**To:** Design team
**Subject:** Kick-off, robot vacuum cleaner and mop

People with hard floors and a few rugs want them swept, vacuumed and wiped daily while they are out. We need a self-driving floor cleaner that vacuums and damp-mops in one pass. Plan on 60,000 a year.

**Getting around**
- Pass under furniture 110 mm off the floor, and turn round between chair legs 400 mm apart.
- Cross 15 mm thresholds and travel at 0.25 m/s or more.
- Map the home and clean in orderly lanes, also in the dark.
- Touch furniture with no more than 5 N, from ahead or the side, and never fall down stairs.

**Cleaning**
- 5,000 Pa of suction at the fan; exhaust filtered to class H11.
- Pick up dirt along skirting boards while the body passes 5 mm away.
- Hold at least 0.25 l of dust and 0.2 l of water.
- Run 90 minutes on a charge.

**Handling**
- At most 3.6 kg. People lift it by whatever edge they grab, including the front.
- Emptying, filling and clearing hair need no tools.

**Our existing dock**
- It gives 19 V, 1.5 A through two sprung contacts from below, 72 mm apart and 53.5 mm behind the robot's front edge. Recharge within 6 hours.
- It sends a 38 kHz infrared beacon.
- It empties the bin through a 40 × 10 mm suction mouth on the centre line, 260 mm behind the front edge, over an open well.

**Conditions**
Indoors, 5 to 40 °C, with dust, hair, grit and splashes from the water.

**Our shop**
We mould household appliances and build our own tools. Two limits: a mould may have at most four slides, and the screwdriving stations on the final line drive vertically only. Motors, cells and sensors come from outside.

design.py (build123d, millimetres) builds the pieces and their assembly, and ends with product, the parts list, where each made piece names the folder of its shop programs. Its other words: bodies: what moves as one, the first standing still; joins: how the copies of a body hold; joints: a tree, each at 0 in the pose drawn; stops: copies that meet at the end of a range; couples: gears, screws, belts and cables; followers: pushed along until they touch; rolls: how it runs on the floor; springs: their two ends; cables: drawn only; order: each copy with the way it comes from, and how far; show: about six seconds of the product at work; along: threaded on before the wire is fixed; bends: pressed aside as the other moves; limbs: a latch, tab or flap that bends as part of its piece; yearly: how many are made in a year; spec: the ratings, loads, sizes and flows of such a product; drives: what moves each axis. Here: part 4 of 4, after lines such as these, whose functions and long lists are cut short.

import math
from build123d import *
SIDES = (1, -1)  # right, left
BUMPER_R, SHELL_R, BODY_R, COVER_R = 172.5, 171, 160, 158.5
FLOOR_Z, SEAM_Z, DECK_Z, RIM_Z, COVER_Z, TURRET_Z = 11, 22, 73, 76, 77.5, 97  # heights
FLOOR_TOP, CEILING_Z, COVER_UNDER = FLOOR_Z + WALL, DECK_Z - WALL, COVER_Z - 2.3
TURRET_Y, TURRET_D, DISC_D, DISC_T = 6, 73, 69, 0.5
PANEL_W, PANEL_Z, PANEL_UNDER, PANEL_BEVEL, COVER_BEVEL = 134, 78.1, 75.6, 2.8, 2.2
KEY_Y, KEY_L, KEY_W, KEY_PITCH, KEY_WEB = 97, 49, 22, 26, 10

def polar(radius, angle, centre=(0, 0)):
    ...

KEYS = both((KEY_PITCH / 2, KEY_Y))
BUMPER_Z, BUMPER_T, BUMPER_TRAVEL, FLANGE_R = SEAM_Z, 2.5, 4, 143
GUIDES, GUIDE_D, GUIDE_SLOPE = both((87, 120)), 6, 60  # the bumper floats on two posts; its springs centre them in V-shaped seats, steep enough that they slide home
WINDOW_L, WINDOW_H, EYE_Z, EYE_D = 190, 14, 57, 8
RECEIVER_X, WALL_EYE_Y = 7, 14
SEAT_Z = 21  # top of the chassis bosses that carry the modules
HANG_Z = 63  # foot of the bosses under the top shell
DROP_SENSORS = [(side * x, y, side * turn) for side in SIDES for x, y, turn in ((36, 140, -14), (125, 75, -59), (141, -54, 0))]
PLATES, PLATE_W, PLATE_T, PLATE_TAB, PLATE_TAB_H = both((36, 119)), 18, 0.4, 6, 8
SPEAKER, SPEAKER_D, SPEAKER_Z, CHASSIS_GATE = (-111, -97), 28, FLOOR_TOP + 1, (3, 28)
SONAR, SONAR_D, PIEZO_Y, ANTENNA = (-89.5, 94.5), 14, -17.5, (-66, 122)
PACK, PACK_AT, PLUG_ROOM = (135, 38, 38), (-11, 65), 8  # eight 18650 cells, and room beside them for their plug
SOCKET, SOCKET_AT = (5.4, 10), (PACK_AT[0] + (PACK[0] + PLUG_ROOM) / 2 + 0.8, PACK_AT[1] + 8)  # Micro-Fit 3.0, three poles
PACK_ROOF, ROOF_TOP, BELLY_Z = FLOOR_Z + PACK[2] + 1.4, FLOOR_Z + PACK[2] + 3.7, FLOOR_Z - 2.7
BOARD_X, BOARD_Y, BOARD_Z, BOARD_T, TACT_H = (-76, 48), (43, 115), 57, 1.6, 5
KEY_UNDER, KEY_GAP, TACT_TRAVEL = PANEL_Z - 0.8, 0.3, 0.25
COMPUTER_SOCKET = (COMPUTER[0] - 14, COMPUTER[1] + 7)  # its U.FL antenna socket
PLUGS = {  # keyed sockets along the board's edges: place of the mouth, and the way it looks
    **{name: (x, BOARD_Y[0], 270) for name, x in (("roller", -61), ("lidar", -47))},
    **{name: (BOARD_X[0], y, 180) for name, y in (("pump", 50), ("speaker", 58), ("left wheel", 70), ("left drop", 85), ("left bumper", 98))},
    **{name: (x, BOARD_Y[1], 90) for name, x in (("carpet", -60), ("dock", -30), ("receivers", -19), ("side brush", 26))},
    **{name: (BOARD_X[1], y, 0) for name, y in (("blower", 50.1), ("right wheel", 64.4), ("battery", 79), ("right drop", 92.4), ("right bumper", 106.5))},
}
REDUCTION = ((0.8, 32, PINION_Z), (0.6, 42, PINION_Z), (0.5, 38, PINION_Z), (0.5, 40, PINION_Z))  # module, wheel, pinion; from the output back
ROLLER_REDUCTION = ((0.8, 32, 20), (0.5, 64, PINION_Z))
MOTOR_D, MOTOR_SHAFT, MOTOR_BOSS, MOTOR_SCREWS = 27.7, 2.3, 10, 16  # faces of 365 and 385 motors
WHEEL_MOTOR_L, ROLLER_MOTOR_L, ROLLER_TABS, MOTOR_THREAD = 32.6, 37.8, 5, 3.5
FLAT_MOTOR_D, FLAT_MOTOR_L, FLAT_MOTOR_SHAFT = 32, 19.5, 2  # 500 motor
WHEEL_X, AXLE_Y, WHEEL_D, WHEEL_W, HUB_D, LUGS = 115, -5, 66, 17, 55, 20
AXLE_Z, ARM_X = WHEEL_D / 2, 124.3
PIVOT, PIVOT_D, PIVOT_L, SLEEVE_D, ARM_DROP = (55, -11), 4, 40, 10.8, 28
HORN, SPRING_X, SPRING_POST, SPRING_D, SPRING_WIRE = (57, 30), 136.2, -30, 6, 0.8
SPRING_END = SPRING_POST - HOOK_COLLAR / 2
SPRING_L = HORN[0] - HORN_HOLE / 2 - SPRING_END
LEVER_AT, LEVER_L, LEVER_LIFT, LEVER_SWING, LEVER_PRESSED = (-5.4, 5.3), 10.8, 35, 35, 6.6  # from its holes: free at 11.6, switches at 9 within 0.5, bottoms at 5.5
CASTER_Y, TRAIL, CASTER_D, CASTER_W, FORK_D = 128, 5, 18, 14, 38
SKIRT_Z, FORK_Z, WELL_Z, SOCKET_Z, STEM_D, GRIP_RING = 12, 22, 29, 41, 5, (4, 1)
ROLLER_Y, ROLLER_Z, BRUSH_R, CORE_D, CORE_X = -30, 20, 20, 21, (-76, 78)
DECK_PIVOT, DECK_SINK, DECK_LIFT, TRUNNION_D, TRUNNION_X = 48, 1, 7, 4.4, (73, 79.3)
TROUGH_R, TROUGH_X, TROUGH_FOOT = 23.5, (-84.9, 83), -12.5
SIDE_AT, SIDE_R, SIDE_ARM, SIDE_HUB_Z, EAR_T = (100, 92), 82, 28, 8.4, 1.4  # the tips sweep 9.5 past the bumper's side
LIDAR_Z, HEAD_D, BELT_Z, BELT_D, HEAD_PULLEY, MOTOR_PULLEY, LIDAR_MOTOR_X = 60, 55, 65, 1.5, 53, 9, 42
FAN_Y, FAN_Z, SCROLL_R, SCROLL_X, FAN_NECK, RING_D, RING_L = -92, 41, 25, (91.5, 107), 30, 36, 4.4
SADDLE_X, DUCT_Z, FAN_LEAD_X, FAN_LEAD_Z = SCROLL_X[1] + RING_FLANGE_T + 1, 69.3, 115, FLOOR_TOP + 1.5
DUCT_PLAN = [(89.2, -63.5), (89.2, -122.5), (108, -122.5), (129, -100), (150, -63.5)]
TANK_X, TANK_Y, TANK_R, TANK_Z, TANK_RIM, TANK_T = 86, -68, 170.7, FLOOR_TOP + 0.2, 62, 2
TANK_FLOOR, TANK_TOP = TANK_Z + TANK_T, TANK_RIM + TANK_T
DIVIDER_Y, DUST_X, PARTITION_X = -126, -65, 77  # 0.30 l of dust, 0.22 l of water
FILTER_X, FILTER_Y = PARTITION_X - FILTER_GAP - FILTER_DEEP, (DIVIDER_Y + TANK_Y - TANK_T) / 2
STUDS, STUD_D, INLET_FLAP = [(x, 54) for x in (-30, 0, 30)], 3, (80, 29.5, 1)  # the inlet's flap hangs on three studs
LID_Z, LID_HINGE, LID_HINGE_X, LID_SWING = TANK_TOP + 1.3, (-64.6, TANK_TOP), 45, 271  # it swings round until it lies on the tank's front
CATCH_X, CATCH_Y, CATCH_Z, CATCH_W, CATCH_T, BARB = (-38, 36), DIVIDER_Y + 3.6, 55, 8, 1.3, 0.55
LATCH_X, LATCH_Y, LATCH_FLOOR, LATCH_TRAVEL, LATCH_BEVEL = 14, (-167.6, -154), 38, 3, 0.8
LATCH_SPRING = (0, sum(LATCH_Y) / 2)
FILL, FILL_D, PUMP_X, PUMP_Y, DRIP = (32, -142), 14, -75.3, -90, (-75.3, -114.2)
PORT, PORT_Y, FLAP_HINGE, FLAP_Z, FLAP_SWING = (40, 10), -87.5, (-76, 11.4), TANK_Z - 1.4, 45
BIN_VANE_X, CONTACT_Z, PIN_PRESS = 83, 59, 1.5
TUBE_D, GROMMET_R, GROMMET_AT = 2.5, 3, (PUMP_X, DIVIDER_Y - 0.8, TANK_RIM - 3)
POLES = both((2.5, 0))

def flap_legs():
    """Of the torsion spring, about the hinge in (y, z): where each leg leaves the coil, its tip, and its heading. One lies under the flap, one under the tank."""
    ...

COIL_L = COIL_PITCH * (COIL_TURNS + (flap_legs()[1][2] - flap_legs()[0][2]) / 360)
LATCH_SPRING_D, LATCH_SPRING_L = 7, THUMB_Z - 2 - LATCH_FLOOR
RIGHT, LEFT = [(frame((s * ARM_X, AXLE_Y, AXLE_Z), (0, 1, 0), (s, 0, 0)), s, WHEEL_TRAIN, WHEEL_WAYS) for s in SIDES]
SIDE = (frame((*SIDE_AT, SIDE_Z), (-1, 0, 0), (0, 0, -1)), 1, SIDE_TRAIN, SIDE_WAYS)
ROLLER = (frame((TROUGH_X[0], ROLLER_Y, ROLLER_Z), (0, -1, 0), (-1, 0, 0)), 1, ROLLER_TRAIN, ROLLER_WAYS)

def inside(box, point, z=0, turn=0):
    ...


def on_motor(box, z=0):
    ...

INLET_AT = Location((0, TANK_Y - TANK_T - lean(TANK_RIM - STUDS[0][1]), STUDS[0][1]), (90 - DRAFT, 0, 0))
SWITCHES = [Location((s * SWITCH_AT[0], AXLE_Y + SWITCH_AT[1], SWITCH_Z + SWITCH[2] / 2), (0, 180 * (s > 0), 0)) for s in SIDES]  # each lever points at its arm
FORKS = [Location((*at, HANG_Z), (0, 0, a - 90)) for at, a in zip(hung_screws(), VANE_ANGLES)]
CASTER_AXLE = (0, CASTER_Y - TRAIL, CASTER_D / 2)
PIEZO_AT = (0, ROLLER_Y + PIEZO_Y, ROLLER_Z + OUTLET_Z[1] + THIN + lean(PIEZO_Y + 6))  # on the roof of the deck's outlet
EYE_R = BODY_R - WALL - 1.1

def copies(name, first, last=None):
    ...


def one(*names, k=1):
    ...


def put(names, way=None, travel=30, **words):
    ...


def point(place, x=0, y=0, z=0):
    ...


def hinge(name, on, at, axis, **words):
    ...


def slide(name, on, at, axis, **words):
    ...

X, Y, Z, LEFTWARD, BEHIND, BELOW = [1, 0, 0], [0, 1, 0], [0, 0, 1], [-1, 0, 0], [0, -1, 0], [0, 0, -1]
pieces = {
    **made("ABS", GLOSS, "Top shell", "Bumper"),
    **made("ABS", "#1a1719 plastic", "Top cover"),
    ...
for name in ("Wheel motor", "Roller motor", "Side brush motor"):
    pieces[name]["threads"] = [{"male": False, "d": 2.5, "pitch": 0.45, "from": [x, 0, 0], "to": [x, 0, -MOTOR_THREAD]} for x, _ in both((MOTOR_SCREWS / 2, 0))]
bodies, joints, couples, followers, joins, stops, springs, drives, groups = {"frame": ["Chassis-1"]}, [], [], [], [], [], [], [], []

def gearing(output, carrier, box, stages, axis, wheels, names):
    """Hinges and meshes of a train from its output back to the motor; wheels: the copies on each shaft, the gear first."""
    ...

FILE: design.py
for k, (hand, box, out, inward) in enumerate((("right", RIGHT, X, LEFTWARD), ("left", LEFT, LEFTWARD, X)), 1):
    arm, lid, housing = one(*(f"{hand.capitalize()} {part}" for part in ("wheel arm", "arm lid", "wheel housing")))
    pins, motor_bolts, lid_bolts = copies("Gear pin", 3 * k - 2, 3 * k), copies("Motor screw", 2 * k - 1, 2 * k), copies("Lid screw", 3 * k - 2, 3 * k)
    bodies[f"{hand} arm"] = [arm, lid, *pins, *motor_bolts, *lid_bolts, *one("Wheel motor", "Encoder board", "Output bearing outer ring", k=k)]
    bodies[f"{hand} wheel"] = one("Output gear", "Wheel hub", "Tyre", "Wheel screw", "Output bearing inner ring", k=k)
    joints += [hinge(f"{hand} arm", "frame", point(inside(box, PIVOT)), X, range=[0, ARM_DROP], lifted=True),
        hinge(f"{hand} wheel", f"{hand} arm", point(box[0]), LEFTWARD)]
    gearing(f"{hand} wheel", f"{hand} arm", box, REDUCTION, LEFTWARD,
            [one(gear, k=k) for gear in ("Output gear", "Third gear", "Second gear", "First gear")] + [one("Motor pinion", "Wheel motor shaft", "Encoder magnet", k=k)],
            [f"{hand} {part}" for part in ("third gear", "second gear", "first gear", "rotor")])
    joins += [[f"Output bearing outer ring-{k}", arm, "press"], [f"Arm pivot pin-{k}", housing, "press"],
        [*one("Motor pinion", "Wheel motor shaft", k=k), "press"], [*one("Output bearing inner ring", "Output gear", k=k), "press"],
        [*one("Tyre", "Wheel hub", k=k), "overmould"]]
    stops += [{"joint": f"{hand} arm", "at": 0, "between": [arm, housing]}, {"joint": f"{hand} arm", "at": ARM_DROP, "between": [lid, housing]}]
    bodies[f"{hand} switch"] = one("Switch lever", k=k)
    joints.append(hinge(f"{hand} switch", "frame", point(SWITCHES[k - 1], *LEVER_AT), [0, 0, box[1]], range=[0, LEVER_SWING]))
    followers.append({"joint": f"{hand} switch", "between": [f"Switch lever-{k}", lid], "toward": -1})
    hook = [box[1] * SPRING_X, AXLE_Y + SPRING_END, AXLE_Z + HORN[1]]
    springs.append({"copy": f"Suspension spring-{k}", "from": ["frame", hook], "to": [f"{hand} arm", [hook[0], hook[1] + SPRING_L, hook[2]]]})
    drives.append({"joint": f"{hand} wheel", "by": one("Wheel motor", "Wheel motor shaft", k=k), "rated": 0.2, "peak": 0.7, "speed": 520})
    groups += [
        {"group": f"{hand} tyred wheel", "steps": [put(one("Wheel hub", k=k)), put(one("Tyre", k=k), in_place="poured")]},  # injected round the hub
        {"group": f"{hand} gearbox", "steps": [
            put([arm]), put(one("Output bearing inner ring", "Output bearing outer ring", k=k), out),
            put(one("Wheel motor", "Wheel motor shaft", "Encoder board", "Encoder magnet", k=k), inward),
            put(motor_bolts, out), put(pins, out), *[put(one(gear, k=k), out) for gear in ("Motor pinion", "First gear", "Second gear", "Output gear", "Third gear")],
            put([lid], out), put(lid_bolts, out), put([f"@{hand} tyred wheel"], inward, 60), put(one("Wheel screw", k=k), inward)]},
        {"group": f"{hand} wheel module", "steps": [
            put([housing]), put([f"@{hand} gearbox"], Y, 110), put(one("Arm pivot pin", k=k), out, 45), put(one("Suspension spring", k=k), Z),
            put(one("Spring screw", k=k), Z), put(one("Wheel drop switch", "Switch lever", k=k), Z), put(one("Switch screw", k=k), Z)]}]

KEY_NAMES, CATCH_NAMES = ("power key", "dock key"), ("left catch", "right catch")
for k, (key, pole) in enumerate(zip(KEYS, POLES), 1):
    button, pin = f"key button {k}", f"spring pin {k}"
    bodies.update({button: one("Key button", k=k), pin: one("Spring pin", k=k)})
    joints += [slide(button, "frame", (*key, BOARD_Z + BOARD_T + 3), BELOW, range=[0, TACT_TRAVEL]),
               slide(pin, "frame", (PUMP_X + pole[0], TANK_Y + 5, CONTACT_Z), BEHIND, range=[-0.5, PIN_PRESS])]
    followers += [{"joint": button, "between": [f"Key button-{k}", KEY_NAMES[k - 1]], "toward": -1},
                  {"joint": pin, "between": one("Spring pin", "Contact pad", k=k), "toward": 1}]
    joins.append([f"Key switch-{k}", "Main board-1", "solder"])

strips = copies("Roller blade", 1, 4) + copies("Bristle strip", 1, 4)
bodies.update({
    "bumper": one("Bumper", "Infrared window", "Bumper strip") + copies("Strip screw", 1, 5),
    "caster": one("Caster fork", "Caster stem", "Caster ring", "Caster axle"),
    "caster roller": one("Caster roller"),
    "brush deck": one("Brush housing", "Roller gear case", "Roller gear lid", "Roller motor", "Roller bearing outer ring", "Bearing block", "Brush guard", "Scraper",
        "Bellows", "Dirt sensor")
    + ["Output bearing outer ring-3", "Gear pin-10"] + copies("Case screw", 1, 2) + copies("Motor screw", 7, 8) + copies("Lid screw", 7, 9),
    "main roller": one("Roller core", "Roller drive cap", "Roller idle cap", "Roller pin", "Roller bearing inner ring", "Roller dog", "Dog screw")
        + one("Output gear", "Output bearing inner ring", k=3) + strips,
    "side brush": one("Side brush gear", "Side brush hub") + copies("Side brush tuft", 1, 2),
    "lidar": one("Lidar head", "Lidar bearing outer ring"),
    "lidar rotor": one("Lidar motor pulley"),
    "blower": one("Blower impeller"),
    "tank": one("Tank", "Tank top", "Fill plug", "Tube grommet", "Inlet flap", "Filter frame", "Foam prefilter", "H11 filter", "Filter gasket", "Water pump", "Contact block",
        "Mop plate", "Mop cloth", "Latch spring", "Flap pin", "Flap spring") + copies("Lid pin", 1, 2) + copies("Contact pad", 1, 2),
    "emptying flap": one("Emptying flap", "Flap seal"),
    "tank latch": one("Tank latch"),
    "dust lid": one("Dust lid", "Lid seal"),
})
TANK_HOME, TANK_OUT, CATCH_BEND, KEY_BEND, INLET_OPEN = 0.45, 115, 4.5, 2.45, 60
joints += [
    slide("bumper", "frame", (0, GUIDES[0][1], DECK_Z), BEHIND, range=[0, BUMPER_TRAVEL]),  # hit from one side, it also swings about the far post and gives 3 sideways
    hinge("caster", "frame", (0, CASTER_Y, WELL_Z + 4), Z),  # stem and collar run in PTFE-filled silicone grease, with which the socket is packed
    hinge("caster roller", "caster", CASTER_AXLE, LEFTWARD),
    hinge("brush deck", "frame", (0, ROLLER_Y + DECK_PIVOT, ROLLER_Z), LEFTWARD, range=[-DECK_SINK, DECK_LIFT], lifted=True, holds_by="load"),  # it rides on the floor
    hinge("main roller", "brush deck", (0, ROLLER_Y, ROLLER_Z), LEFTWARD),  # it sweeps rearward onto the scraper, and its chevrons gather toward the outlet
    hinge("side brush", "frame", (*SIDE_AT, SEAT_Z), Z),
    hinge("lidar", "frame", (0, TURRET_Y, BELT_Z), Z),
    hinge("lidar rotor", "frame", (LIDAR_MOTOR_X, TURRET_Y, LIDAR_Z - 5), Z),
    hinge("blower", "frame", (SCROLL_X[1], FAN_Y, FAN_Z), LEFTWARD),
    slide("tank", "frame", (0, DIVIDER_Y, TANK_Z), BEHIND, range=[-TANK_HOME, TANK_OUT], comes_out=True, after={"tank latch": LATCH_TRAVEL}, holds_by=one("Tank latch", "Top shell")),
    slide("tank latch", "tank", (*LATCH_SPRING, 52), BELOW, range=[0, LATCH_TRAVEL]),
    hinge("dust lid", "tank", (0, *LID_HINGE), LEFTWARD, range=[0, LID_SWING], lifted=True, holds_by=one("Dust lid", "Tank top"),
        after={"tank latch": LATCH_TRAVEL, "tank": TANK_OUT, **dict.fromkeys(CATCH_NAMES, CATCH_BEND)}),
    hinge("emptying flap", "tank", (0, *FLAP_HINGE), X, range=[0, FLAP_SWING], lifted=True),  # it opens into the dock's ramp
]
limbs = [{"name": name, "of": "Key pad-1", "box": [[min(side * 1.5, side * KEY_L), -KEY_W, BOARD_Z], [max(side * 1.5, side * KEY_L), KEY_W, PANEL_Z + 1]],
          "at": [side * 1.5, 0, PANEL_Z - 0.4], "axis": [0, side, 0], "range": [0, KEY_BEND]} for side, name in zip(SIDES, KEY_NAMES)]
limbs += [{"name": name, "of": "Dust lid-1", "box": [[x - CATCH_W, CATCH_Y - 2, CATCH_Z - 4], [x + CATCH_W, CATCH_Y + 2, LID_Z - 0.1]],
           "at": [x, CATCH_Y + CATCH_T / 2, LID_Z], "axis": X, "range": [0, CATCH_BEND]} for x, name in zip(CATCH_X, CATCH_NAMES)]
limbs.append({"name": "inlet flap", "of": "Inlet flap-1", "box": [[-INLET_FLAP[0], -INLET_FLAP[1] - 1, -0.1], [INLET_FLAP[0], -4, 2]],
              "at": point(INLET_AT, 0, -4, INLET_FLAP[2] / 2), "axis": LEFTWARD, "range": [0, INLET_OPEN]})
gearing("main roller", "brush deck", ROLLER, ROLLER_REDUCTION, LEFTWARD, [["Output gear-3"], ["Roller gear-1"], ["Motor pinion-3", "Roller motor shaft-1"]],
    ["roller gear", "roller rotor"])
gearing("side brush", "frame", SIDE, REDUCTION, Z,
        [["Side brush gear-1"], ["Third gear-3"], ["Second gear-3"], ["First gear-3"], one("Side brush pinion", "Side brush motor shaft")],
        [f"side {part}" for part in ("third gear", "second gear", "first gear", "rotor")])
couples.append({"follows": "lidar rotor", "drive": "lidar", "between": one("Lidar motor pulley", "Lidar head"), "belt": "Lidar belt-1"})
drives += [
    {"joint": "main roller", "by": one("Roller motor", "Roller motor shaft"), "rated": 0.05, "peak": 0.2, "speed": 6600},
    {"joint": "side brush", "by": one("Side brush motor", "Side brush motor shaft"), "rated": 0.03, "peak": 0.12, "speed": 840},
    {"joint": "lidar", "by": one("Lidar motor", "Lidar motor pulley"), "rated": 0.003, "peak": 0.012, "speed": 1980},
    {"joint": "blower", "by": one("Blower", "Blower impeller"), "rated": 0.0055, "peak": 0.011, "speed": 240000},  # 23 W at the shaft; 88 m/s at the blades' tips
]
stops += [
    *[{"joint": "bumper", "at": at, "between": one("Bumper", "Top shell")} for at in (0, BUMPER_TRAVEL)],
    {"joint": "brush deck", "at": -DECK_SINK, "between": one("Brush housing", "Chassis")},
    {"joint": "brush deck", "at": DECK_LIFT, "between": one("Brush housing", "Top shell")},
    {"joint": "tank", "at": -TANK_HOME, "between": one("Tank", "Chassis")},
    {"joint": "tank latch", "at": 0, "between": one("Tank latch", "Tank top")}, {"joint": "tank latch", "at": LATCH_TRAVEL, "between": one("Tank latch", "Tank")},
    {"joint": "dust lid", "at": LID_SWING, "between": one("Dust lid", "Tank")}, {"joint": "emptying flap", "at": FLAP_SWING, "between": one("Emptying flap", "Tank")},
]
springs.append({"copy": "Latch spring-1", "from": ["tank", [*LATCH_SPRING, LATCH_FLOOR]], "to": ["tank latch", [*LATCH_SPRING, LATCH_FLOOR + LATCH_SPRING_L]]})
leg_tips = [[side * COIL_L / 2, FLAP_HINGE[0] + tip[0], FLAP_HINGE[1] + tip[1]] for side, (_, tip, _) in zip((-1, 1), flap_legs())]
springs.append({"copy": "Flap spring-1", "from": ["tank", leg_tips[1]], "to": ["emptying flap", leg_tips[0]]})
for how, pairs in {
    "glue": [("Infrared window", "Bumper"), ("Scraper", "Brush guard"), ("Bellows", "Brush housing"), ("Roller drive cap", "Roller core"), ("Roller idle cap", "Roller core"),
             ("Speaker", "Chassis"), ("Carpet sensor", "Chassis"), ("Wall sensor", "Top shell"), ("Dirt sensor", "Brush housing"), ("Water pump", "Tank"),
             ("H11 filter", "Filter frame"),
             # by double-sided tape
             ("Top cover", "Top shell"), ("U panel", "Top shell"), ("Turret disc", "Turret hood"), ("Antenna", "Top shell"), ("Exhaust foam", "Blower duct"),
             ("Lid seal", "Dust lid"), ("Flap seal", "Emptying flap"), ("Filter gasket", "Filter frame"), ("Battery pad", "Chassis"),
             ("Mop cloth", "Mop plate")],  # the cloth clings by hook and loop tape
    "press": [("Caster stem", "Caster fork"), ("Caster axle", "Caster fork"), ("Roller pin", "Roller idle cap"), ("Roller bearing inner ring", "Roller pin"),
              ("Roller bearing outer ring", "Bearing block"), ("Side brush pinion", "Side brush motor shaft"), ("Fill plug", "Tank top"), ("Flap pin", "Tank"),
              ("Battery plug", "Battery socket")],  # the plug also latches
    "snap": [("Brush guard", "Brush housing"), ("Mop plate", "Tank"), ("Battery socket", "Chassis"), ("Inlet flap", "Tank"),
             ("Side brush hub", "Side brush gear")],
    "clamp": [("Blower ring", "Blower duct")],  # the duct's screws squeeze the rings into the chassis' saddles
    "weld": [("Tank top", "Tank")],  # by ultrasound
}.items():
    joins += [[*one(*pair), how] for pair in pairs]
for names, host, how in (
        (strips, "Roller core-1", "glue"), (copies("Side brush tuft", 1, 2), "Side brush hub-1", "glue"),  # the tufts are fused into their grooves
        (["Output bearing outer ring-3"], "Roller gear case-1", "press"), (["Output bearing inner ring-3"], "Output gear-3", "press"),
        (["Motor pinion-3"], "Roller motor shaft-1", "press"), (copies("Drop sensor", 1, 6), "Chassis-1", "snap"), (copies("Dock receiver", 1, 2), "Top shell-1", "glue"),
        (copies("Blower ring", 1, 2), "Blower-1", "press"), (copies("Lid pin", 1, 2), "Tank top-1", "press")):
    joins += [[name, host, how] for name in names]

LIDAR_PARTS = one("Lidar base", "Lidar head", "Lidar bearing inner ring", "Lidar bearing outer ring", "Lidar motor", "Lidar motor pulley", "Lidar belt")
order = groups + [
    {"group": "caster", "steps": [put(one("Caster fork")), put(one("Caster stem"), Z), put(one("Caster roller"), BELOW), put(one("Caster axle"), X),
        put(one("Caster ring"), Z)]},
    {"group": "roller", "steps": [
        put(one("Roller core")), put(one("Roller drive cap"), LEFTWARD), put(one("Roller idle cap"), X), put(one("Roller pin"), X),
        *[put([name], way) for name, way in zip(strips, (BEHIND, BEHIND, Y, Y, Z, Z, BELOW, BELOW))],
        put(one("Roller bearing inner ring", "Roller bearing outer ring"), X), put(one("Bearing block"), X)]},
    {"group": "roller drive", "steps": [
        put(one("Roller gear case")), put(one("Output bearing inner ring", "Output bearing outer ring", k=3), LEFTWARD),
        put(one("Roller motor", "Roller motor shaft"), X),
        put(copies("Motor screw", 7, 8), LEFTWARD), put(["Gear pin-10"], LEFTWARD), put(["Motor pinion-3"], LEFTWARD),
        put(["Output gear-3"], LEFTWARD), put(one("Roller dog"), X), put(one("Dog screw"), X)]},
    {"group": "guard", "steps": [put(one("Brush guard")), put(one("Scraper"), BELOW)]},
    {"group": "deck", "steps": [
        put(one("Brush housing")), put(["@roller drive"], LEFTWARD, 60), put(copies("Case screw", 1, 2), LEFTWARD),
        put(one("Roller gear"), LEFTWARD), put(one("Roller gear lid"), LEFTWARD), put(copies("Lid screw", 7, 9), LEFTWARD), put(one("Dirt sensor"), Z)]},
    {"group": "side brush drive", "steps": [
        put(one("Side brush case")), put(one("Side brush motor", "Side brush motor shaft"), Z), put(copies("Motor screw", 5, 6), BELOW),
        put(copies("Gear pin", 7, 9), BELOW),
        *[put([gear], BELOW, 35) for gear in ("Side brush pinion-1", "First gear-3", "Second gear-3", "Side brush gear-1", "Third gear-3")],
        put(one("Side brush lid"), BELOW)]},
    {"group": "side brush", "steps": [put(one("Side brush hub")), put(copies("Side brush tuft", 1, 2), BELOW)]},
    {"group": "blower", "steps": [put(one("Blower", "Blower impeller")), put(["Blower ring-1"], LEFTWARD), put(["Blower ring-2"], X)]},
    {"group": "duct", "steps": [put(one("Blower duct")), put(one("Exhaust foam"), BELOW, 60)]},
    {"group": "bumper", "steps": [put(one("Bumper")), put(one("Infrared window"), path=[[0, -10, 0], [0, 0, -60]])]},
    {"group": "top", "steps": [
        put(one("Top shell")), put(copies("Dock receiver", 1, 2), BEHIND, 10), put(one("Wall sensor"), LEFTWARD, 10),
        put(copies("Collision sensor", 1, 4) + one("Bin sensor", "Antenna"), BELOW, 60), put(one("Pump contacts") + copies("Spring pin", 1, 2), BELOW, 60),
        put(copies("Sensor screw", 1, 6), BELOW, 60),
        put(["@bumper"], Z, 70), put(one("Key pad"), Z), put(one("Top cover"), Z), put(one("U panel"), Z), put(one("Turret hood"), Z), put(one("Turret disc"), Z),
        put(copies("Hood screw", 1, 4), BELOW, 60), put(LIDAR_PARTS, BELOW, 80), put(copies("Lidar screw", 1, 4), BELOW, 60)]},
    {"group": "filter", "steps": [put(one("Filter frame")), put(one("Foam prefilter"), X), put(one("H11 filter"), X), put(one("Filter gasket"), X)]},
    {"group": "flap", "steps": [put(one("Emptying flap")), put(one("Flap seal"), Z)]},
    {"group": "board", "steps": [put(one("Main board")), *[put(one("Key switch", "Key button", k=k), Z) for k in (1, 2)]]},
    {"group": "lid", "steps": [put(one("Dust lid")), put(one("Lid seal"), BELOW)]},
    {"group": "mop", "steps": [put(one("Mop plate")), put(one("Mop cloth"), BELOW)]},
    {"group": "tank", "steps": [
        put(one("Tank")), put(one("Inlet flap"), path=[[0, -4, 0], [0, 0, 60]]),
        put(one("Water pump", "Latch spring", "Tube grommet"), Z, 60), put(one("Contact block") + copies("Contact pad", 1, 2), Z), put(one("Tank latch"), Z),
        put(one("Tank top"), Z), put(["@filter"], Z, 60),
        put(["@lid"], path=[[0, BARB + 0.05, 0], [0, 0, 30]]),  # it is pinned standing open, then clicked shut
        put(["Lid pin-1"], X, 15), put(["Lid pin-2"], LEFTWARD, 15), put(one("Fill plug"), Z), put(["@flap"], BELOW), put(one("Flap spring"), BELOW), put(one("Flap pin"), X, 45)]},
    put(one("Chassis")), put(copies("Drop sensor", 1, 6) + one("Speaker", "Carpet sensor", "Battery socket"), Z, 70), put(copies("Charging plate", 1, 2), BELOW),
    put(one("Battery pad"), BELOW, 50), put(one("Bottom cover"), BELOW), put(copies("Cover screw", 1, 6), BELOW),
    put(["@deck"], Z, 80), put(copies("Pivot cap", 1, 2), path=[[0, 6, 0], [0, 0, 60]]), put(copies("Cap screw", 1, 2), Z, 60), put(one("Bellows"), BEHIND),
    put(["@right wheel module"], Z, 80), put(["@left wheel module"], Z, 80), put(copies("Housing screw", 1, 6), Z, 60),
    put(["@side brush drive"], Z, 70), put(copies("Drive screw", 1, 3), Z, 60), put(["@blower"], Z, 70), put(["@duct"], Z, 70), put(copies("Duct screw", 1, 2), Z, 60),
    put(["@board"], Z), put(copies("Board screw", 1, 4), Z), put(copies("Bumper spring", 1, 2), Z, 50), put(copies("Leaf screw", 1, 2), Z, 50),
    put(["@tank"], BEHIND, TANK_OUT),  # it may as well go in last, where its latch ramps under the top shell's rim
    put(["@top"], Z, 70), put(copies("Shell screw", 1, 8), BELOW, 70),  # its leads are plugged while it is held 90 above its place
    put(one("Bumper strip"), Y, 60), put(copies("Strip screw", 1, 5), BELOW),
    # What the user changes goes in last, from below
    put(one("Battery plug"), BELOW), put(one("Battery pack"), BELOW), put(one("Battery door"), BELOW), put(copies("Door screw", 1, 4), BELOW), put(["@caster"], BELOW, 40),
    put(["@roller"], turn={"at": [CORE_X[0] + 0.5, ROLLER_Y, ROLLER_Z], "axis": Y, "angle": 9.6}, path=[[6.1, 0, -1.03], [0, 0, -60]]),
    put(["@guard"], turn={"at": [0, ROLLER_Y + TROUGH_R + 1.5, ROLLER_Z + TROUGH_FOOT + 1], "axis": X, "angle": 6}, path=[[0, 2, 0], [0, 0, -30]]),
    put(["@side brush"], BELOW), put(["@mop"], BEHIND, 80),
]


def lead(d, colour, points, first=None, last=None, body="frame", moving=0):
    """A cable through points; the last few (moving) ride on that body. It leaves along first and arrives along last."""
    ways = [first] + [(Vector(b) - Vector(at)).normalized() + (Vector(at) - Vector(a)).normalized() for a, at, b in zip(points, points[1:], points[2:])] + [last]
    through = [[body if k >= len(points) - moving else "frame", list(at), [round(v, 3) for v in Vector(way).normalized()]]
        for k, (at, way) in enumerate(zip(points, ways))]
    return {"d": d, "finish": f"{colour} plastic", "through": through}


def from_plug(name, pin, d, colour, points, last, **words):
    x, y, way = PLUGS[name]
    return lead(d, colour, [(*polar(pin, way + 90, polar(-3, way, (x, y))), BOARD_Z + BOARD_T + 2.4), *points], (*polar(1, way), 0), last, **words)


def handed(side, points):
    return [(side * x, y, z) for x, y, z in points]


def bight(start, end, low):
    """Slack that hangs down to that level between two points."""
    r = math.dist(start[:2], end[:2]) / 2
    return [start, (*start[:2], low + r), ((start[0] + end[0]) / 2, (start[1] + end[1]) / 2, low), (*end[:2], low + r), end]


def fork_plug(k):
    return point(FORKS[k], 0, 6.5, -6)


# Supply: the pack gives 14.4 V through a 10 A fuse and the main switch, a MOSFET that the power key turns on and the controller holds; all peaks together are 8 A.
# The dock gives 19 V, 1.5 A to the charger (16.8 V, 1.3 A, with the pack's thermistor). Either feeds the converters for 5 V, 2 A and 3.3 V, 2 A, so a flat robot starts on its dock.
# Brushed motors: 14.4 V, a DRV8870 each, which limits the current and whose shunt the controller reads: wheels 1 A, roller 3 A, side brush 0.33 A.
# Encoders and drop switches share the wheel plugs. Blower: 14.4 V, 2.1 A, its own driver, PWM and speed pulse. Lidar, its motor, pump and speaker: 5 V.
# Drop, collision, bin, wall, carpet and dock sensors: 3.3 V, to the controller's inputs. The dirt sensor shares the roller's plug; the antenna plugs into the mapping computer.
# Poles: wheel motors 1 and 2, encoders 4, drop switches 5; pump 1 and 2, with 3 empty; dock 1, plus, from the left plate and 2 from the right.
# Each lead of the top shell has a bight, and reaches its socket with the shell 90 up. The pack's lead reaches with the pack beside its bay.
# There is no stop button: the keys, the wheel drop switches and the drop sensors stop the drives, and a long press on the power key opens the main switch.
DROP_PLUG_Z, PAIR = FLOOR_TOP + 13, ((-1, "red"), (1, "black"))
cables = []
for pin, d, colour in ((-3, 1.6, "black"), (0, 1, "white"), (3, 1.6, "red")):  # minus, thermistor and plus: from the board to the socket, and from the plug into the pack
    (x, y), pack_end, lane = (SOCKET_AT[0], SOCKET_AT[1] + pin), PACK_AT[0] + PACK[0] / 2, SOCKET_AT[0] + 0.7 * pin - 0.3
    cables += [from_plug("battery", pin, d, colour, [(54, y + 3.5, 61), (x, y, ROOF_TOP + 2)], BELOW),
               lead(d, colour, [(x, y, ROOF_TOP - 20), (lane, 76.5, 18.5), (lane, 71.5, 13), (lane, 66.5, 18.5), (lane, 66.3, 42), (lane, 61.8, 47), (lane, 57.3, 42),
                   (lane, 57.2, 27), (pack_end, PACK_AT[1] - 11, 18 - pin)], BELOW, (-1, -0.6, -0.3))]

for side, hand, box in ((1, "right", RIGHT), (-1, "left", LEFT)):
    edge = abs(PLUGS[f"{hand} wheel"][0])
    slack = [(68, 61, 61), (76, 73, 55), (76, 73, 44), (76, 63, 39)] if side > 0 else [(-87, 64, 61), (-85, 50, 61), (-73, 38, 58), (-71, 34, 46)]
    sensor = [(x, y) for x, y, _ in DROP_SENSORS[:3]]
    cables += [
        *[from_plug(f"{hand} wheel", pin, d, colour, [(x, y + lane, z + lane) for x, y, z in slack] + [point(on_motor(box), 1.6 * lane, 9.4, -WHEEL_MOTOR_L - 6)],
            (side, 0, 0), body=f"{hand} arm", moving=1)
          for pin, lane, d, colour in ((-5, -2, 1.2, "red"), (1, 0, 1.8, "blue"), (-3, 2, 1.2, "black"))],
        from_plug(f"{hand} wheel", 3, 1.4, "yellow",
            handed(side, [(edge + 18, 57, 65), (112, 36, 66), (128, 20, 68), (141, 9, 67.5), (147, 3, 56), (147, 8, 42)]) + [point(SWITCHES[side < 0], 0, -5)], Y),
        from_plug(f"{hand} drop", 2 * side, 1.4, "orange",
            ([(57, 98, 64), (56, 112, 66), (49, 118, 57), (45, 126, 46)] if side > 0 else [(-87, 99, 59), (-82, 113, 52), (-40, 134, 44)])
            + [(side * sensor[0][0], sensor[0][1], DROP_PLUG_Z)], BELOW),
        from_plug(f"{hand} drop", 0, 1.4, "orange", handed(side, [(94, 85, 56), (118, 82, 44), (*sensor[1], DROP_PLUG_Z)]), BELOW),
        from_plug(f"{hand} drop", -2 * side, 1.4, "orange",
            handed(side, [(edge + 16, 78, 65), (92, 30, 67.5), (94, -25, 67), (104, -50, 62), (132, -54, 48), (*sensor[2], DROP_PLUG_Z)]), BELOW),
        from_plug("receivers", -2 * side, 1.4, "green", [(-9, 121 - side, 61), (8, 121 - side, 60),
            *bight((22 + 2 * side, 124, 53), (13, 137 - side, 51), 33), (side * RECEIVER_X, 143, EYE_Z), (side * RECEIVER_X, EYE_R - 4, EYE_Z)], Y),
        from_plug("dock", -side, 1.4, "black" if side > 0 else "red",
            [(-22, 129, 57), (4, 129, 49), (30, 129, 38), (PLATES[0][0], PLATES[0][1] + PLATE_W / 2, FLOOR_Z + PLATE_TAB_H)] if side > 0
                  else [(-31, 124, 56), (-33, 128, 42), (PLATES[1][0], PLATES[1][1] + PLATE_W / 2, FLOOR_Z + PLATE_TAB_H)], BELOW),
        from_plug("roller", -2.5 - 1.25 * side, 1.6, "red" if side > 0 else "black",
            [(-54 + side, 31, 57), (-38, 20 + 2 * side, 44 - 5 * side), point(on_motor(ROLLER), side * MOTOR_D / 3, 0, -ROLLER_MOTOR_L - ROLLER_TABS)],
                  LEFTWARD, body="brush deck", moving=1),
        from_plug("side brush", side, 1.2, "red" if side > 0 else "black",
            [(28 - side, 119, 64), (35, 115.5 - side, 67.5), (50, 116 - side, 67.5), (60 - 7 * side, 118 + 4 * side, 66),
                point(on_motor(SIDE), side * FLAT_MOTOR_D / 3, 0, -FLAT_MOTOR_L - 3)], (0.5, 0, -1)),
        lead(1, "red" if side > 0 else "black", [(PUMP_X + 2.5 * side, TANK_Y - 5, CONTACT_Z), (PUMP_X + 2.5 * side, TANK_Y - 9, 50),
            (PUMP_X + 2.5 * side, TANK_Y - 9, 30), (PUMP_X + 2 * side, PUMP_Y + 7.5, 24)],
             BEHIND, BEHIND, "tank", 4),
    ]
cables += [
    from_plug("right bumper", 3, 1.4, "white", [(56, 111, 61), (53, 118, 61), *bight((44, 119, 52), (40, 131, 48), 21), fork_plug(0)], Z),
    from_plug("right bumper", 1, 1.4, "white", [(66, 106, 63), (92, 110, 62), (110, 102, 56), (116, 90, 46), (104, 91, 39), (99, 80, 40), (108, 78, 47), fork_plug(1)], Z),
    from_plug("left bumper", -3, 1.4, "white", [(-85, 104, 60), (-80, 117, 57), *bight((-62, 122, 50), (-46, 126, 48), 26), fork_plug(2)], Z),
    from_plug("left bumper", -1, 1.4, "white", [(-88, 98, 60), *bight((-104, 92, 52), (-110, 81, 49), 18), fork_plug(3)], Z),
    from_plug("right bumper", -1, 1.4, "green", [(64, 100, 64), *bight((73, 92, 56), (78, 80, 56), 38), (96, 66, 66), (122, 44, 68), (141, 35, 68), (151, 28, 62),
        (EYE_R - 2.8, WALL_EYE_Y + 6, EYE_Z)], BEHIND),
    from_plug("right bumper", -3, 1.4, "white", [(62, 96, 66), (76, 40, 66), *bight((75, 16, 60), (75, 2, 60), 42), (72, -30, 63), (70, -49, 60),
        (BIN_VANE_X - 4, TANK_Y + 12.5, HANG_Z - 4)], X),
    from_plug("blower", 0, 2.4, "yellow", [(68, 47, 63), (86, 8, 64), (96, -34, 62), (110, -52, 44), (FAN_LEAD_X, -55, 23), (FAN_LEAD_X, DUCT_PLAN[0][1], FAN_LEAD_Z),
        (118, -72, 18), (124, -80, 32), (SCROLL_X[1] + 11, FAN_Y + 5, FAN_Z - 2)], (-1, -0.6, 0.3)),
    from_plug("carpet", 0, 1.4, "green", [(-63, 126, 59), (-80, 122, 52), (-88, 102, 42), (*SONAR, DROP_PLUG_Z)], BELOW),
    from_plug("roller", 3.75, 1.4, "grey", [(-50, 31, 56), (-34, 22, 49), (-24, 0, 46), (-18, -30, 45.5), (-11, -44, 45.5), point(Location(PIEZO_AT), z=0.6)],
        (1, 0, -0.6), body="brush deck", moving=4),
    lead(1.1, "black", [(*COMPUTER_SOCKET, BOARD_Z + BOARD_T + 2.8), (-24, 74, 66), (-26, 104, 68), (-26, 122, 66), *bight((-27, 132, 58), (-40, 143, 54), 40),
        (-60, 136, 62), (ANTENNA[0] + 4, ANTENNA[1] + 2, CEILING_Z - 0.4)], (-1, 1, 1), (0, -1, 0.6)),
    from_plug("lidar", 0, 2.2, "blue", [(-47, 36, 60), (-56, 24, 63), (-68, 14, 64), (-72, -2, 62), (-60, -12, 58), (-47, -5, 56), (-42, 5, 55), (-33.5, TURRET_Y, LIDAR_Z - 5)], X),
    *[from_plug("pump", min(1.25 * pin, 0), 1, colour, [(-85, 43, 63 + pin), (-80, 15, 66 + pin), (-74, -14, 66.5 + pin), (-48, -24, 64 + pin), (-46, -42, 60 + pin), (-62, -50, 54 + pin),
        (PUMP_X + 3 - 2.5 * pin, -56.5, 50.5), (PUMP_X - 2.5 * pin, TANK_Y + 7.5, HANG_Z - 9)], (-0.3, -0.5, 1)) for pin, colour in PAIR],
    *[from_plug("speaker", pin, 1, colour, [(-88, 50, 64 + pin), (-90, 0, 65 + pin), (-97, -48, 62 + pin), (-108 + pin, -82, 44),
        (SPEAKER[0] + 3 * pin, SPEAKER[1], SPEAKER_Z + 5)], BELOW) for pin, colour in PAIR],
    # Silicone tubes: from the water's floor to the pump, and from the pump to the nozzle over the mop's gutter
    lead(TUBE_D, "clear", [(-55, -140, TANK_FLOOR + 1.5), (-62, -140, 44), (-72, -137, 56), (PUMP_X, -131, GROMMET_AT[2]), GROMMET_AT,
        (PUMP_X, -104, GROMMET_AT[2]), (PUMP_X, PUMP_Y - 4, TANK_FLOOR + 29)], Z, BELOW, "tank", 7),
    lead(TUBE_D, "clear", [(PUMP_X, PUMP_Y + 4, TANK_FLOOR + 29), (PUMP_X + 4, PUMP_Y - 6, 55), (PUMP_X + 3, DRIP[1] + 3, 44), (*DRIP, TANK_FLOOR + 6)], Z,
        BELOW, "tank", 4),
]

product = {
    "name": "Robot vacuum and mop with laser scanner",
    "yearly": 60000,
    "pieces": pieces, "bodies": bodies, "joins": joins, "joints": joints, "stops": stops, "couples": couples, "followers": followers, "springs": springs,
    "drives": drives,
    "limbs": limbs,
    "bends": [[leaf, "Bumper-1"] for leaf in copies("Bumper spring", 1, 2)] + [one("Bellows", "Chassis"), one("Bellows", "Tank"), one("Blower ring", "Tank")],
    "rolls": {"along": Y, "wheels": [["right wheel", "Tyre-1"], ["left wheel", "Tyre-2"], ["caster roller", "Caster roller-1"]]},
    "cables": cables,
    "order": order,
    "show": [
        {"move": {"roll": 300, "main roller": 1800, "side brush": 720, "lidar": 1080, "blower": 3600}, "seconds": 2.5, "steady": True},
        {"move": {"bumper": BUMPER_TRAVEL, "brush deck": DECK_LIFT}, "seconds": 0.4},
        {"move": {"bumper": 0, "brush deck": 0, "roll": 200, "caster": 180, "side brush": 1080, "lidar": 1440}, "seconds": 1},
        {"move": {"tank latch": LATCH_TRAVEL}, "seconds": 0.3},
        {"move": {"tank": TANK_OUT}, "seconds": 1},
        {"move": dict.fromkeys(CATCH_NAMES, CATCH_BEND), "seconds": 0.1},
        {"move": {"dust lid": 100}, "seconds": 0.8},
    ],
    "spec": {"size": [2 * BUMPER_R, BUMPER_R + SHELL_R, TURRET_Z], "grams": 3200, "volts": 14.4, "watts": 50, "run_hours": 1.5,
             "flows": [{"of": "air", "in": [0, ROLLER_Y - TROUGH_R, ROLLER_Z + 13], "out": [FILTER_X - 6, FAN_Y, FAN_Z], "open": {"inlet flap": INLET_OPEN},
                        "bore": 12},  # brush deck to filter, filter to exhaust foam
                       {"of": "air", "in": [PARTITION_X + 4, FAN_Y, FAN_Z], "out": [SCROLL_X[1] + 10, FAN_Y + 23, FAN_Z + 14], "bore": 6}]},
}
